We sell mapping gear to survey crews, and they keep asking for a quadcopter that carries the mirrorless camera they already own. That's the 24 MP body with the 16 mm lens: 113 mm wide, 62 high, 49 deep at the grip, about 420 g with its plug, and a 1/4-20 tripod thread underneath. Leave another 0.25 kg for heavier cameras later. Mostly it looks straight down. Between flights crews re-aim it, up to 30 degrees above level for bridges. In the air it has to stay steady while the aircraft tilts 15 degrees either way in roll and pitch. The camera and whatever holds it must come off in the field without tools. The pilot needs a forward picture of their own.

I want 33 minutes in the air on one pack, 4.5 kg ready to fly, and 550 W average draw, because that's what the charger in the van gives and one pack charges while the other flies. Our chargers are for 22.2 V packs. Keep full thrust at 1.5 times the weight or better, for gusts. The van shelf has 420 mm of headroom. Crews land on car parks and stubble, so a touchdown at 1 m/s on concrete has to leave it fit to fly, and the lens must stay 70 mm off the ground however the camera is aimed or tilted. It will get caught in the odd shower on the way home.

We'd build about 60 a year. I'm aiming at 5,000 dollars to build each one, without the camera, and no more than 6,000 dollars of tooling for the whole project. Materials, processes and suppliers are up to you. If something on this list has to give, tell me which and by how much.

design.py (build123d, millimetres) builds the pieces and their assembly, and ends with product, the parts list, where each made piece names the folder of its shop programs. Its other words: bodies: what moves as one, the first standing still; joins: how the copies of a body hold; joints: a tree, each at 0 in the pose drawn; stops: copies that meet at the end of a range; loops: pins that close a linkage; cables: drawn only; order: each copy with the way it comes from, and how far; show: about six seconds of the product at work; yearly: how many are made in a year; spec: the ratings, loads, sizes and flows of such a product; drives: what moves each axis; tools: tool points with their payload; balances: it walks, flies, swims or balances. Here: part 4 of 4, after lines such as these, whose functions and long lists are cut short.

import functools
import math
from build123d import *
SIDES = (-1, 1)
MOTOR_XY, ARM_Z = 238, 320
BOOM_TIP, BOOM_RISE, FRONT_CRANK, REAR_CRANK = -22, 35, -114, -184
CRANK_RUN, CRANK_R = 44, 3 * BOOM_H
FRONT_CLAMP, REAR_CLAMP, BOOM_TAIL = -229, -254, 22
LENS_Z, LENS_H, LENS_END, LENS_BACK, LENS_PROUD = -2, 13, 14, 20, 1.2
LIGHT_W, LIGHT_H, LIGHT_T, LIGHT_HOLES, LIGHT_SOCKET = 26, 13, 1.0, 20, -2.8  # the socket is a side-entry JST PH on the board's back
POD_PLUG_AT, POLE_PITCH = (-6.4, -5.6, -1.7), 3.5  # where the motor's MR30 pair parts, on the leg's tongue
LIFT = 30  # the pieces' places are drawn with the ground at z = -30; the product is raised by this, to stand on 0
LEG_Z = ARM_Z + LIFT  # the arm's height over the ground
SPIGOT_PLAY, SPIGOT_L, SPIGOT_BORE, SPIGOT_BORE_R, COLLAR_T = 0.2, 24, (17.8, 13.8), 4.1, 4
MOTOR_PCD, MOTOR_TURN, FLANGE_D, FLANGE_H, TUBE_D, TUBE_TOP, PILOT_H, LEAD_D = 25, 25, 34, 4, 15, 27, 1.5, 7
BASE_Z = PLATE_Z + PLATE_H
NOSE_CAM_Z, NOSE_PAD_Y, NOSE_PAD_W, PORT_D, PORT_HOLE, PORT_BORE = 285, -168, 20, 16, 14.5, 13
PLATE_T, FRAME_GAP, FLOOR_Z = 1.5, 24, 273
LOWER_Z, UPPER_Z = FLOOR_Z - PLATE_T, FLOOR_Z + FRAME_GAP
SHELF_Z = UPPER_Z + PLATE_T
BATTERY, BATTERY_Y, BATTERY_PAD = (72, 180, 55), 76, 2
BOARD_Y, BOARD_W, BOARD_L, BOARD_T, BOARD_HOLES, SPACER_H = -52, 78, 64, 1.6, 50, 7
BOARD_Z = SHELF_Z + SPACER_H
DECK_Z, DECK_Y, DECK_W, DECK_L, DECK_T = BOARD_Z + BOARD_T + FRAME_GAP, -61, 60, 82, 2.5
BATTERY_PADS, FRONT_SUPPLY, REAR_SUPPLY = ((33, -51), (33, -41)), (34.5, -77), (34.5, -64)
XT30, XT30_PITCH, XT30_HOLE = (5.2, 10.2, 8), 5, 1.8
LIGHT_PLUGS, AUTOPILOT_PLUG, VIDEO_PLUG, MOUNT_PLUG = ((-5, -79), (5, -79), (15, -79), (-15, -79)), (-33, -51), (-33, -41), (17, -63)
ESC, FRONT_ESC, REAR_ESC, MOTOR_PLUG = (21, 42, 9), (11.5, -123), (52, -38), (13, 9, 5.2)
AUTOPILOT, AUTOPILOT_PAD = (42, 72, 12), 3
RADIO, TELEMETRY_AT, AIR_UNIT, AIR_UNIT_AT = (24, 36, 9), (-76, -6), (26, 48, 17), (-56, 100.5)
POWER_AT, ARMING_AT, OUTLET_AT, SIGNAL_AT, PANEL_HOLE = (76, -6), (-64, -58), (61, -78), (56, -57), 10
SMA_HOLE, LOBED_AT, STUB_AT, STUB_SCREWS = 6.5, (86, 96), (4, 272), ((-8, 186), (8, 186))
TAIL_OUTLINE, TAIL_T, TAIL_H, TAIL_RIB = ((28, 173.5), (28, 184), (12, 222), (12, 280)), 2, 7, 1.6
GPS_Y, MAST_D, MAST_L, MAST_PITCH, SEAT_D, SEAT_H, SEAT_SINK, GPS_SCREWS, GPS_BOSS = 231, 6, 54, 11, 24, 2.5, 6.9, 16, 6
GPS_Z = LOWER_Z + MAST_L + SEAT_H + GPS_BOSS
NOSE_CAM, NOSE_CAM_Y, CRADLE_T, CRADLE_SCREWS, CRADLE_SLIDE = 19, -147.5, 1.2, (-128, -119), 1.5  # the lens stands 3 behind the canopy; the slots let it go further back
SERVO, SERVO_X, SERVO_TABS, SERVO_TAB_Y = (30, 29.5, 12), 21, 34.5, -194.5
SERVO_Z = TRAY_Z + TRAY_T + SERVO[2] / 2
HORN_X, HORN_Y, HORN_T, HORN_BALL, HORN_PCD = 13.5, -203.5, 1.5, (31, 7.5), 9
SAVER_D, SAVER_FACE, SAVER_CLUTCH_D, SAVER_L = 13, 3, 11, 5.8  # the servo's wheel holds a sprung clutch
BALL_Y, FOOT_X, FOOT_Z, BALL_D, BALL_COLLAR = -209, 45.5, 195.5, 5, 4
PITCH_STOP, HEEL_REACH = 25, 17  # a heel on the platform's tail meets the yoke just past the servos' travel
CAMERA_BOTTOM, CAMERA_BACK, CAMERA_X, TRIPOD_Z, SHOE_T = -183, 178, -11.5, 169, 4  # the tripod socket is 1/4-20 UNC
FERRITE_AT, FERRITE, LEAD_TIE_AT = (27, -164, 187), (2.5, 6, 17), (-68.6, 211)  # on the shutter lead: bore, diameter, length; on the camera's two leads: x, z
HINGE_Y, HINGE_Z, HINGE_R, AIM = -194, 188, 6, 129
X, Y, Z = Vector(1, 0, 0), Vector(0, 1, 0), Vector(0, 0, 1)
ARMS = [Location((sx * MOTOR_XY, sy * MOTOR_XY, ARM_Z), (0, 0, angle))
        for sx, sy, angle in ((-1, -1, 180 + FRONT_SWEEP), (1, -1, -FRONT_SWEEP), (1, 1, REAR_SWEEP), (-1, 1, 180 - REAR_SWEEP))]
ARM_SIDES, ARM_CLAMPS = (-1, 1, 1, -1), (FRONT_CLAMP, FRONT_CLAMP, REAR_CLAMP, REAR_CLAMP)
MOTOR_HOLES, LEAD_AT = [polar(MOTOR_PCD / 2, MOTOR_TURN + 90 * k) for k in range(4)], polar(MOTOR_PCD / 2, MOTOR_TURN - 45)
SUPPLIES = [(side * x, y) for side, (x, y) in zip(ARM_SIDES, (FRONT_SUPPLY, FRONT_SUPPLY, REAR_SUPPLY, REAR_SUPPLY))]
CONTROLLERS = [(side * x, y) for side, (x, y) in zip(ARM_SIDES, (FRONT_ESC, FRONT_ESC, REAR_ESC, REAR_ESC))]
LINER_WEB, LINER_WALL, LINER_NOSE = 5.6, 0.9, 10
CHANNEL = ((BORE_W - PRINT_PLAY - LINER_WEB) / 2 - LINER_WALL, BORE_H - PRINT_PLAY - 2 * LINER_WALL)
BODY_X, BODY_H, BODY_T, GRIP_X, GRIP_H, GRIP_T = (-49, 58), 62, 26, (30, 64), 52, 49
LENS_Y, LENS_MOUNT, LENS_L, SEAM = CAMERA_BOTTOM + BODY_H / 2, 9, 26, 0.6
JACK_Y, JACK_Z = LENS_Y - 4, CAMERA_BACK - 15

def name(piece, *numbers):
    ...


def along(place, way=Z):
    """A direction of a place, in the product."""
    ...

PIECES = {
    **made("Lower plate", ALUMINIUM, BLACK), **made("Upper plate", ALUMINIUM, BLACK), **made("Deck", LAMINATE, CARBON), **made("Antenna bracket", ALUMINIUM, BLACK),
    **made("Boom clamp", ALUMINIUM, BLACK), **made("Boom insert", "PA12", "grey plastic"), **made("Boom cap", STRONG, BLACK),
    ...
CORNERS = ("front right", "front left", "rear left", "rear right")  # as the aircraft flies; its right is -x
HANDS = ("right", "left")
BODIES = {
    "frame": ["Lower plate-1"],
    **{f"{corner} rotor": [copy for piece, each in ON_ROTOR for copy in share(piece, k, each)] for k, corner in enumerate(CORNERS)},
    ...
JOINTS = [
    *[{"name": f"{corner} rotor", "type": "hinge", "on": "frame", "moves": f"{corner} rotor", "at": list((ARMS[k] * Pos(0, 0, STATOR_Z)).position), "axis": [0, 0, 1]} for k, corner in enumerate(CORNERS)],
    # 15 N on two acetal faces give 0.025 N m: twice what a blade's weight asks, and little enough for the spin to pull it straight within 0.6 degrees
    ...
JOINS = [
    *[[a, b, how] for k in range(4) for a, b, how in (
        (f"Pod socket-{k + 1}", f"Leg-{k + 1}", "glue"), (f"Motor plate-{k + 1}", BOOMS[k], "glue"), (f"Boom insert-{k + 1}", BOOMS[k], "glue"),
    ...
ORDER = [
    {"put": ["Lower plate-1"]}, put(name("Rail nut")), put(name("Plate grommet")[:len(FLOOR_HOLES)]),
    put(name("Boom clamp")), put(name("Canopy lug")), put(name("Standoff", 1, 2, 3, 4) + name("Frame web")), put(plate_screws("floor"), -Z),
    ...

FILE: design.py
def cable(d, finish, *corners, radius=None):
    """A lead through its corners, rounded at each. A corner is (x, y, z), followed by the body that carries it or by its own radius."""
    points = [Vector(*tuple(corner)[:3]) for corner in corners]
    extras = [tuple(corner)[3:] for corner in corners]
    bodies = [extra[0] if extra and isinstance(extra[0], str) else "frame" for extra in extras]
    ways = [(b - a).normalized() for a, b in zip(points, points[1:])]
    runs = [(b - a).length for a, b in zip(points, points[1:])]
    radii = [extra[0] if extra and not isinstance(extra[0], str) else radius or 3.5 * d for extra in extras]
    cuts = [0, *[r * math.tan(math.radians(a.get_angle(b)) / 2) for r, a, b in zip(radii[1:], ways, ways[1:])], 0]
    room = [min(1, (run - 0.2) / max(a + b, 0.01)) for run, a, b in zip(runs, cuts, cuts[1:])]
    through = [(bodies[0], points[0], ways[0])]
    for k in range(1, len(points) - 1):
        cut = cuts[k] * min(room[k - 1], room[k])
        through += [(bodies[k], points[k] - ways[k - 1] * cut, ways[k - 1]), (bodies[k], points[k] + ways[k] * cut, ways[k])][cut < 0.3:]
    through.append((bodies[-1], points[-1], ways[-1]))
    return {"d": d, "finish": finish, "through": [[body, [round(v, 3) for v in at + Z * LIFT], [round(v, 3) for v in way]] for body, at, way in through]}


BLACK_WIRE, RED_WIRE, GREY_WIRE, WHITE_WIRE, YELLOW_WIRE = "black rubber", "red rubber", "grey rubber", "white rubber", "yellow rubber"
PAIR = (RED_WIRE, BLACK_WIRE)
ESC_Z, PLUG_Z, PILOT_Z = SHELF_Z + ESC[2] / 2, BOARD_Z + BOARD_T, DECK_Z + DECK_T + AUTOPILOT_PAD + 6
LANE_Y, LANE_Z = (LINER_WEB + CHANNEL[0]) / 2, 3
LOOP_Z = 178  # foot of the hanging loop in the camera's two leads
PHASES = (((-1.35, 0), 1), ((0.7, -1.15), 0), ((0.7, 1.15), -1))  # place in the lead bush, pole from the top


def loom(finishes, *corners, d=1, pitch=0.8, radius=5):
    """Wires side by side; the ends stay on their faces."""
    def shifted(by):
        points = [Vector(*corner[:3]) + by for corner in corners]
        for end, inner in ((0, 1), (-1, -2)):
            way = (points[inner] - points[end]).normalized()
            points[end] -= way * way.dot(by)
        return [(*point, *corner[3:]) for point, corner in zip(points, corners)]

    return [cable(d, finish, *shifted(Vector(1, 1, 1) * pitch * (k - (len(finishes) - 1) / 2)), radius=radius) for k, finish in enumerate(finishes)]


def to_autopilot(side, y):
    return (side * 44, y, PILOT_Z), (side * AUTOPILOT[0] / 2, y, PILOT_Z)


def arm_cables(k):
    """The motor's three leads to its plug in the pod, the harness of phase wires and the light's lead through the boom, then the speed controller's supply and signal."""
    front, side, (esc_x, esc_y), (plug_x, plug_y) = k < 2, ARM_SIDES[k], CONTROLLERS[k], SUPPLIES[k]
    crank, root = (FRONT_CRANK if front else REAR_CRANK), ARM_CLAMPS[k] - BOOM_TAIL

    def lane(in_pod, bore, lanes):
        y, z = lanes[0] * LANE_Y, lanes[1] * LANE_Z
        local = [*in_pod, (BOOM_TIP - SPIGOT_L - 2, *bore), (-68, y, z), (crank + CRANK_RUN / 2, y, z), (crank - CRANK_RUN / 2, y, z - BOOM_RISE), (root - 5, y, z - BOOM_RISE)]
        points = [tuple((ARMS[k] * Pos(*point)).position) for point in local]
        return [*points[:-3], *[(*point, CRANK_R - 8) for point in points[-3:-1]], points[-1]]

    leads, end = [], esc_y + ESC[1] / 2 + MOTOR_PLUG[1]
    for (dx, dy), n in PHASES:
        x, y, pole, bore = LEAD_AT[0] + dx, LEAD_AT[1] + dy, esc_x + POLE_PITCH * n * side, (POD_PLUG_AT[1], POD_PLUG_AT[2] + POLE_PITCH * n)
        in_pod = [(x, y, BASE_Z + FLANGE_H + 0.5), (x, *bore), (POD_PLUG_AT[0] + MOTOR_PLUG[1], *bore)]
        leads.append(cable(2.3, BLACK_WIRE, *[(ARMS[k] * Pos(*point)).position for point in in_pod], radius=7.5))
        leads.append(cable(2.3, BLACK_WIRE, *lane([(POD_PLUG_AT[0] - MOTOR_PLUG[1], *bore)], bore, (-1, n)), (pole, end + 9, ARM_Z - BOOM_RISE + n * LANE_Z), (pole, end + 9, ESC_Z), (pole, end, ESC_Z)))
    x, y = LIGHT_PLUGS[k]
    in_pod = [(16.2, LIGHT_SOCKET, LENS_Z), (16.2, 10, LENS_Z), (15, 10, 4.3), (15, -1, 4.3), (-24, -1, 4.3)]
    rise = [(side * 19.3, -91, 288), (side * 19.3, -91, 322)] if front else [(side * 45, 10, 290), (side * 43, -50, 290), (side * 19.3, -86.5, 290), (side * 19.3, -86.5, 322)]
    leads.extend(loom(PAIR, *lane(in_pod, (3, 3), (1, 0)), *rise, (x, y, 322), (x, y, PLUG_Z), radius=4))
    nose, top = esc_y - ESC[1] / 2, PLUG_Z + 2 * XT30[2]
    for finish, pole in zip(PAIR, SIDES):
        x, y, z = esc_x + side * 3 * pole, plug_y - pole * XT30_PITCH / 2, top + 11.5 - 1.5 * pole
        turn = [(x, nose - 8.5, 320), (side * (37 + pole), -112, z - 5)] if front else [(x + side * 2, nose - 8.5, z)]
        leads.append(cable(2.5, finish, (x, nose, ESC_Z), (x, nose - 8.5, ESC_Z), *turn, (plug_x, y, z), (plug_x, y, top), radius=7.8))
    x, y = (side * 4, -112) if front else (side * 60, -24)
    rise = [(x, y, PILOT_Z), (x, DECK_Y - AUTOPILOT[1] / 2, PILOT_Z)] if front else [(x, y, 330), *to_autopilot(side, -54)]
    return [*leads, cable(1.5, GREY_WIRE, (x, y, SHELF_Z + ESC[2]), *rise)]


def to_radio(x, z):
    front = AIR_UNIT_AT[1] - AIR_UNIT[1] / 2
    return (x, front - 28, z), (x, front - 9, SHELF_Z + 10), (x, front, SHELF_Z + 10)


def to_camera(dy):
    """From under the frame, past the dampers, down into the camera's plug, with a hanging loop for the mount's whole travel."""
    x, y = BODY_X[0] - 7, JACK_Y + dy
    return (-64, -104, LOOP_Z + dy), (-67, -128, 226 + dy), (-70, y, 226 + dy), (-68, y, 205), (x, y, 190, "camera"), (x, y, JACK_Z + 14, "camera")


# Supply: the battery gives 22.2 V, up to 160 A, through its anti-spark plug (the isolator), the power module and 10 AWG leads to the power board. The aircraft takes 28 A in hover and 90 A at most.
#   22.2 V: four speed controllers, each limited to 22 A, by 16 AWG pairs with XT30 plugs; each drives its motor by a harness of three 18 AWG wires with a keyed plug at each end, and takes its signal from the autopilot.
#   22.2 V, fuse F3, VH plug and a 22 AWG pair: the red panel connector and the mount controller, which makes 7.4 V for the two servos (2 A each at stall).
#   12 V, 2 A, fuse F1 and board converter, PH plugs at both ends: four lights (35 mA each); and the video transmitter with the nose camera (0.7 A).
#   5 V, 2 A, fuse F2 and board converter, XH plug: the autopilot, which has a second 5 V feed in the power module's six-core lead, with the battery's current and voltage.
# Signals, each with 5 V from the autopilot: telemetry radio, four wires (TX, RX); satellite receiver and compass, six cores (serial, I2C).
#   The video transmitter is a two-way digital link on both lobed antennas. It takes the nose camera's analogue video and the survey camera's HDMI, sends the one that the operator chooses,
#   and hands the pilot's commands to the autopilot in three wires (SBUS, return, ground).
#   The blue panel connector takes commands, attitude and the shutter's trigger from the autopilot to the mount controller in six cores.
#   The arming button and the radio's kill command gate all four motor signals.
CABLES = [
    *[lead for k in range(4) for lead in arm_cables(k)],
    *[cable(5, finish, (POWER_AT[0] + dx, POWER_AT[1] + 36, 305.5), (POWER_AT[0] + dx, y, 313), (BATTERY[0] / 2, y, 316), radius=16) for finish, dx, y in zip(PAIR, (5, -5), (62, 50))],
    *[cable(5, finish, (POWER_AT[0] + dx, POWER_AT[1] - 17, 309), (POWER_AT[0] + dx, y, PLUG_Z + 5), (pad, y, PLUG_Z + 2.5), radius=16) for finish, dx, (pad, y) in zip(PAIR, (5, -5), BATTERY_PADS)],
    cable(2.6, GREY_WIRE, (70, -14, SHELF_Z + 14), (70, -14, 326), *to_autopilot(1, -38)),
    *loom(PAIR, (*AUTOPILOT_PLUG, PLUG_Z), (*AUTOPILOT_PLUG, 322), (-44, -58, 330), *to_autopilot(-1, -62)),
    *loom(PAIR, (*VIDEO_PLUG, PLUG_Z), (*VIDEO_PLUG, 321), (-48, -36, 321), *to_radio(-57, 321)),
    *loom(PAIR, (*MOUNT_PLUG, PLUG_Z), (*MOUNT_PLUG, 326), (MOUNT_PLUG[0], -51, 326), (63, -51, 326), (62.5, -79.5, 318), (62.5, -79.5, 292), (*OUTLET_AT, LOWER_Z + 8),
          d=1.7, pitch=1.7, radius=6),
    cable(2.6, GREY_WIRE, (*SIGNAL_AT, LOWER_Z + 8), (*SIGNAL_AT, 288), (59.5, -76.5, 288), (59.5, -76.5, 332), *to_autopilot(1, -84)),
    cable(2.6, BLACK_WIRE, *[(x, GPS_Y + 18, z) for x, z in ((0, GPS_Z), (0, 312), (20, 296), (20, 260))], (57, 144, 260), (57, 144, 310), (44, 124, 324), (44, 20, 332),
          (44, -6, PILOT_Z), *to_autopilot(1, -32)),
    *loom((WHITE_WIRE, YELLOW_WIRE, BLACK_WIRE), *to_radio(-47, 331)[::-1], (-44, -10, 335), *to_autopilot(-1, -34)),
    *loom((*PAIR, WHITE_WIRE, YELLOW_WIRE), (-72, TELEMETRY_AT[1] - RADIO[1] / 2, 303), (-72, -36, 303), (-68, -38, 326), *to_autopilot(-1, -44)),
    *loom(PAIR, (*ARMING_AT, LOWER_Z + 10), (*ARMING_AT, 289), (-63, -76.5, 289), (-63, -76.5, 330), *to_autopilot(-1, -84)),
    cable(2, BLACK_WIRE, (0, NOSE_CAM_Y + 6, NOSE_CAM_Z), (0, -89, NOSE_CAM_Z), (0, -89, 326), (-46, -92, 326), *to_radio(-52, 326)),
    cable(1.8, BLACK_WIRE, (-LOBED_AT[0], LOBED_AT[1], FLOOR_Z + 4), (-LOBED_AT[0], LOBED_AT[1], 283), (-79, 102, 292), (-79, 102, 305), (AIR_UNIT_AT[0] - AIR_UNIT[0] / 2, 102, 305)),
    cable(1.8, BLACK_WIRE, (*LOBED_AT, FLOOR_Z + 4), (*LOBED_AT, 291), (66, 150, 291), (44, 173.5, 291), (-42, 173.5, 291), (-55, 144, 289), (-55, 144, 305), (-55, AIR_UNIT_AT[1] + AIR_UNIT[1] / 2, 305)),
    cable(1.8, BLACK_WIRE, (-72, TELEMETRY_AT[1] + RADIO[1] / 2, 304), (-72, 22, 304), (-72, 36, 311), (-72, 128, 311), (-58.5, 144, 311), (-58.5, 144, 257),
          (*STUB_AT, 257), (*STUB_AT, LOWER_Z - TAIL_T - 4)),
    *[cable(3, BLACK_WIRE, (*at, LOWER_Z - 25), (*at, z), (x + 3, -108, z), (x, -160, 227.5), (x, -187, 227.5)) for at, x, z in ((OUTLET_AT, 31, 222), (SIGNAL_AT, 27.5, 218))],
    *[cable(1.5, BLACK_WIRE, (side * 16, HORN_Y + SAVER_L + 0.2 + SERVO[1], SERVO_Z + 1), (side * 16, -156, SERVO_Z + 1), (22.5 + side * 1.5, -152 + side * 2, 227), (22.5 + side * 1.5, -187, 227.5)) for side in SIDES],
    cable(2.5, BLACK_WIRE, (34, -187, 227), (34, -150, 227), (35, -146, 205), (17, -146, FERRITE_AT[2], "platform"), (17, *FERRITE_AT[1:], "platform"), (48, *FERRITE_AT[1:], "platform"),
          (64, -168, 202, "camera"), (57, -174, CAMERA_BACK, "camera"), radius=7.5),
    cable(3, BLACK_WIRE, *to_radio(-63, 316)[::-1], (-59, -77, 316), (-59, -77, LOOP_Z + 12), *to_camera(-2)),
    cable(2.5, BLACK_WIRE, *to_autopilot(-1, -92)[::-1], (-61.5, -80.5, 330), (-61.5, -80.5, LOOP_Z + 16), *to_camera(2)),
]

SPIN = {f"{corner} rotor": 1 - 2 * (k % 2) for k, corner in enumerate(CORNERS)}


def flight(turns, right, left, seconds, **more):
    return {"move": {**{joint: 360 * turns * way for joint, way in SPIN.items()}, "right servo": right, "left servo": left, **more}, "seconds": seconds, "steady": True}


product = {
    "name": "Survey quadcopter",
    "yearly": 60,
    "pieces": PIECES,
    "bodies": BODIES,
    "joins": JOINS,
    "joints": [{**joint, "at": [*joint["at"][:2], joint["at"][2] + LIFT]} for joint in JOINTS],
    "stops": [*[{"joint": "aim", "at": angle, "between": ["Camera bracket-1", "Hinge block-1"]} for angle in (0, AIM)], {"joint": "pitch", "at": PITCH_STOP, "between": ["Platform-1", "Joint yoke-1"]}],
    "loops": [{"between": [f"{hand} rod", "platform"], "type": "ball", "at": [side * FOOT_X, BALL_Y, FOOT_Z + LIFT], "axis": [0, 1, 0]} for hand, side in zip(HANDS, SIDES)],
    # Held at its saddle, a rear arm rings from 70 Hz and a front arm from 83; the tail bracket from 92.
    "drives": [*[{"joint": f"{corner} rotor", "by": [f"Stator-{k + 1}", f"Magnet ring-{k + 1}"], "rated": 0.35, "peak": 0.65, "speed": 31000, "brake": False} for k, corner in enumerate(CORNERS)],
               *[{"joint": f"{hand} servo", "by": [f"Servo case-{k + 1}", f"Servo output-{k + 1}"], "rated": 0.35, "peak": 1.1, "speed": 400, "brake": False} for k, hand in enumerate(HANDS)]],
    "tools": [{"on": "Camera body-1", "at": [CAMERA_X, LENS_Y, CAMERA_BACK - 42 + LIFT], "payload_kg": 0.25}],  # 1 kg with the mount and the camera as drawn
    "balances": True,
    "cables": CABLES,
    "order": ORDER,
    "show": [{"light": True, "seconds": 0.3}, flight(1, 0, 0, 1), flight(3, 20, 20, 1), flight(5, -20, -20, 1), flight(7, 22, -22, 1), flight(9, -22, 22, 1), flight(11, 0, 0, 1)],
    "spec": {"grams": 4500, "volts": 22.2, "watts": 550, "run_hours": 0.55, "size": [None, None, 402],
             # Full thrust, and a touchdown at 1 m/s on a hard floor: up to 265 N a foot, with a sideways drag of 0.3 of it, 30 g on the battery and 15 g on the damped mount; a skid at 15 g
             "loads": [*[{"on": plate, "newtons": 26, "way": [0, 0, 1]} for plate in name("Motor plate")],
                       *[{"on": leg, "newtons": 277, "way": list(along(arm, Vector(0, 0.3, 1).normalized())), "at": list((arm * Pos(40, 0, LIFT - LEG_Z)).position)} for leg, arm in zip(name("Leg"), ARMS)],
                       {"on": "Battery-1", "newtons": 450, "way": [0, 0, -1]}, {"on": "Mount spine-1", "newtons": 140, "way": [0, 0, -1]},
                       *[{"on": stop, "newtons": 225, "way": [0, side, 0]} for stop, side in zip(name("Battery stop"), SIDES)],
                       *[{"on": pin, "newtons": 140, "way": [0, 0, -1]} for pin in name("Catch pin", 1, 2)]]},
}
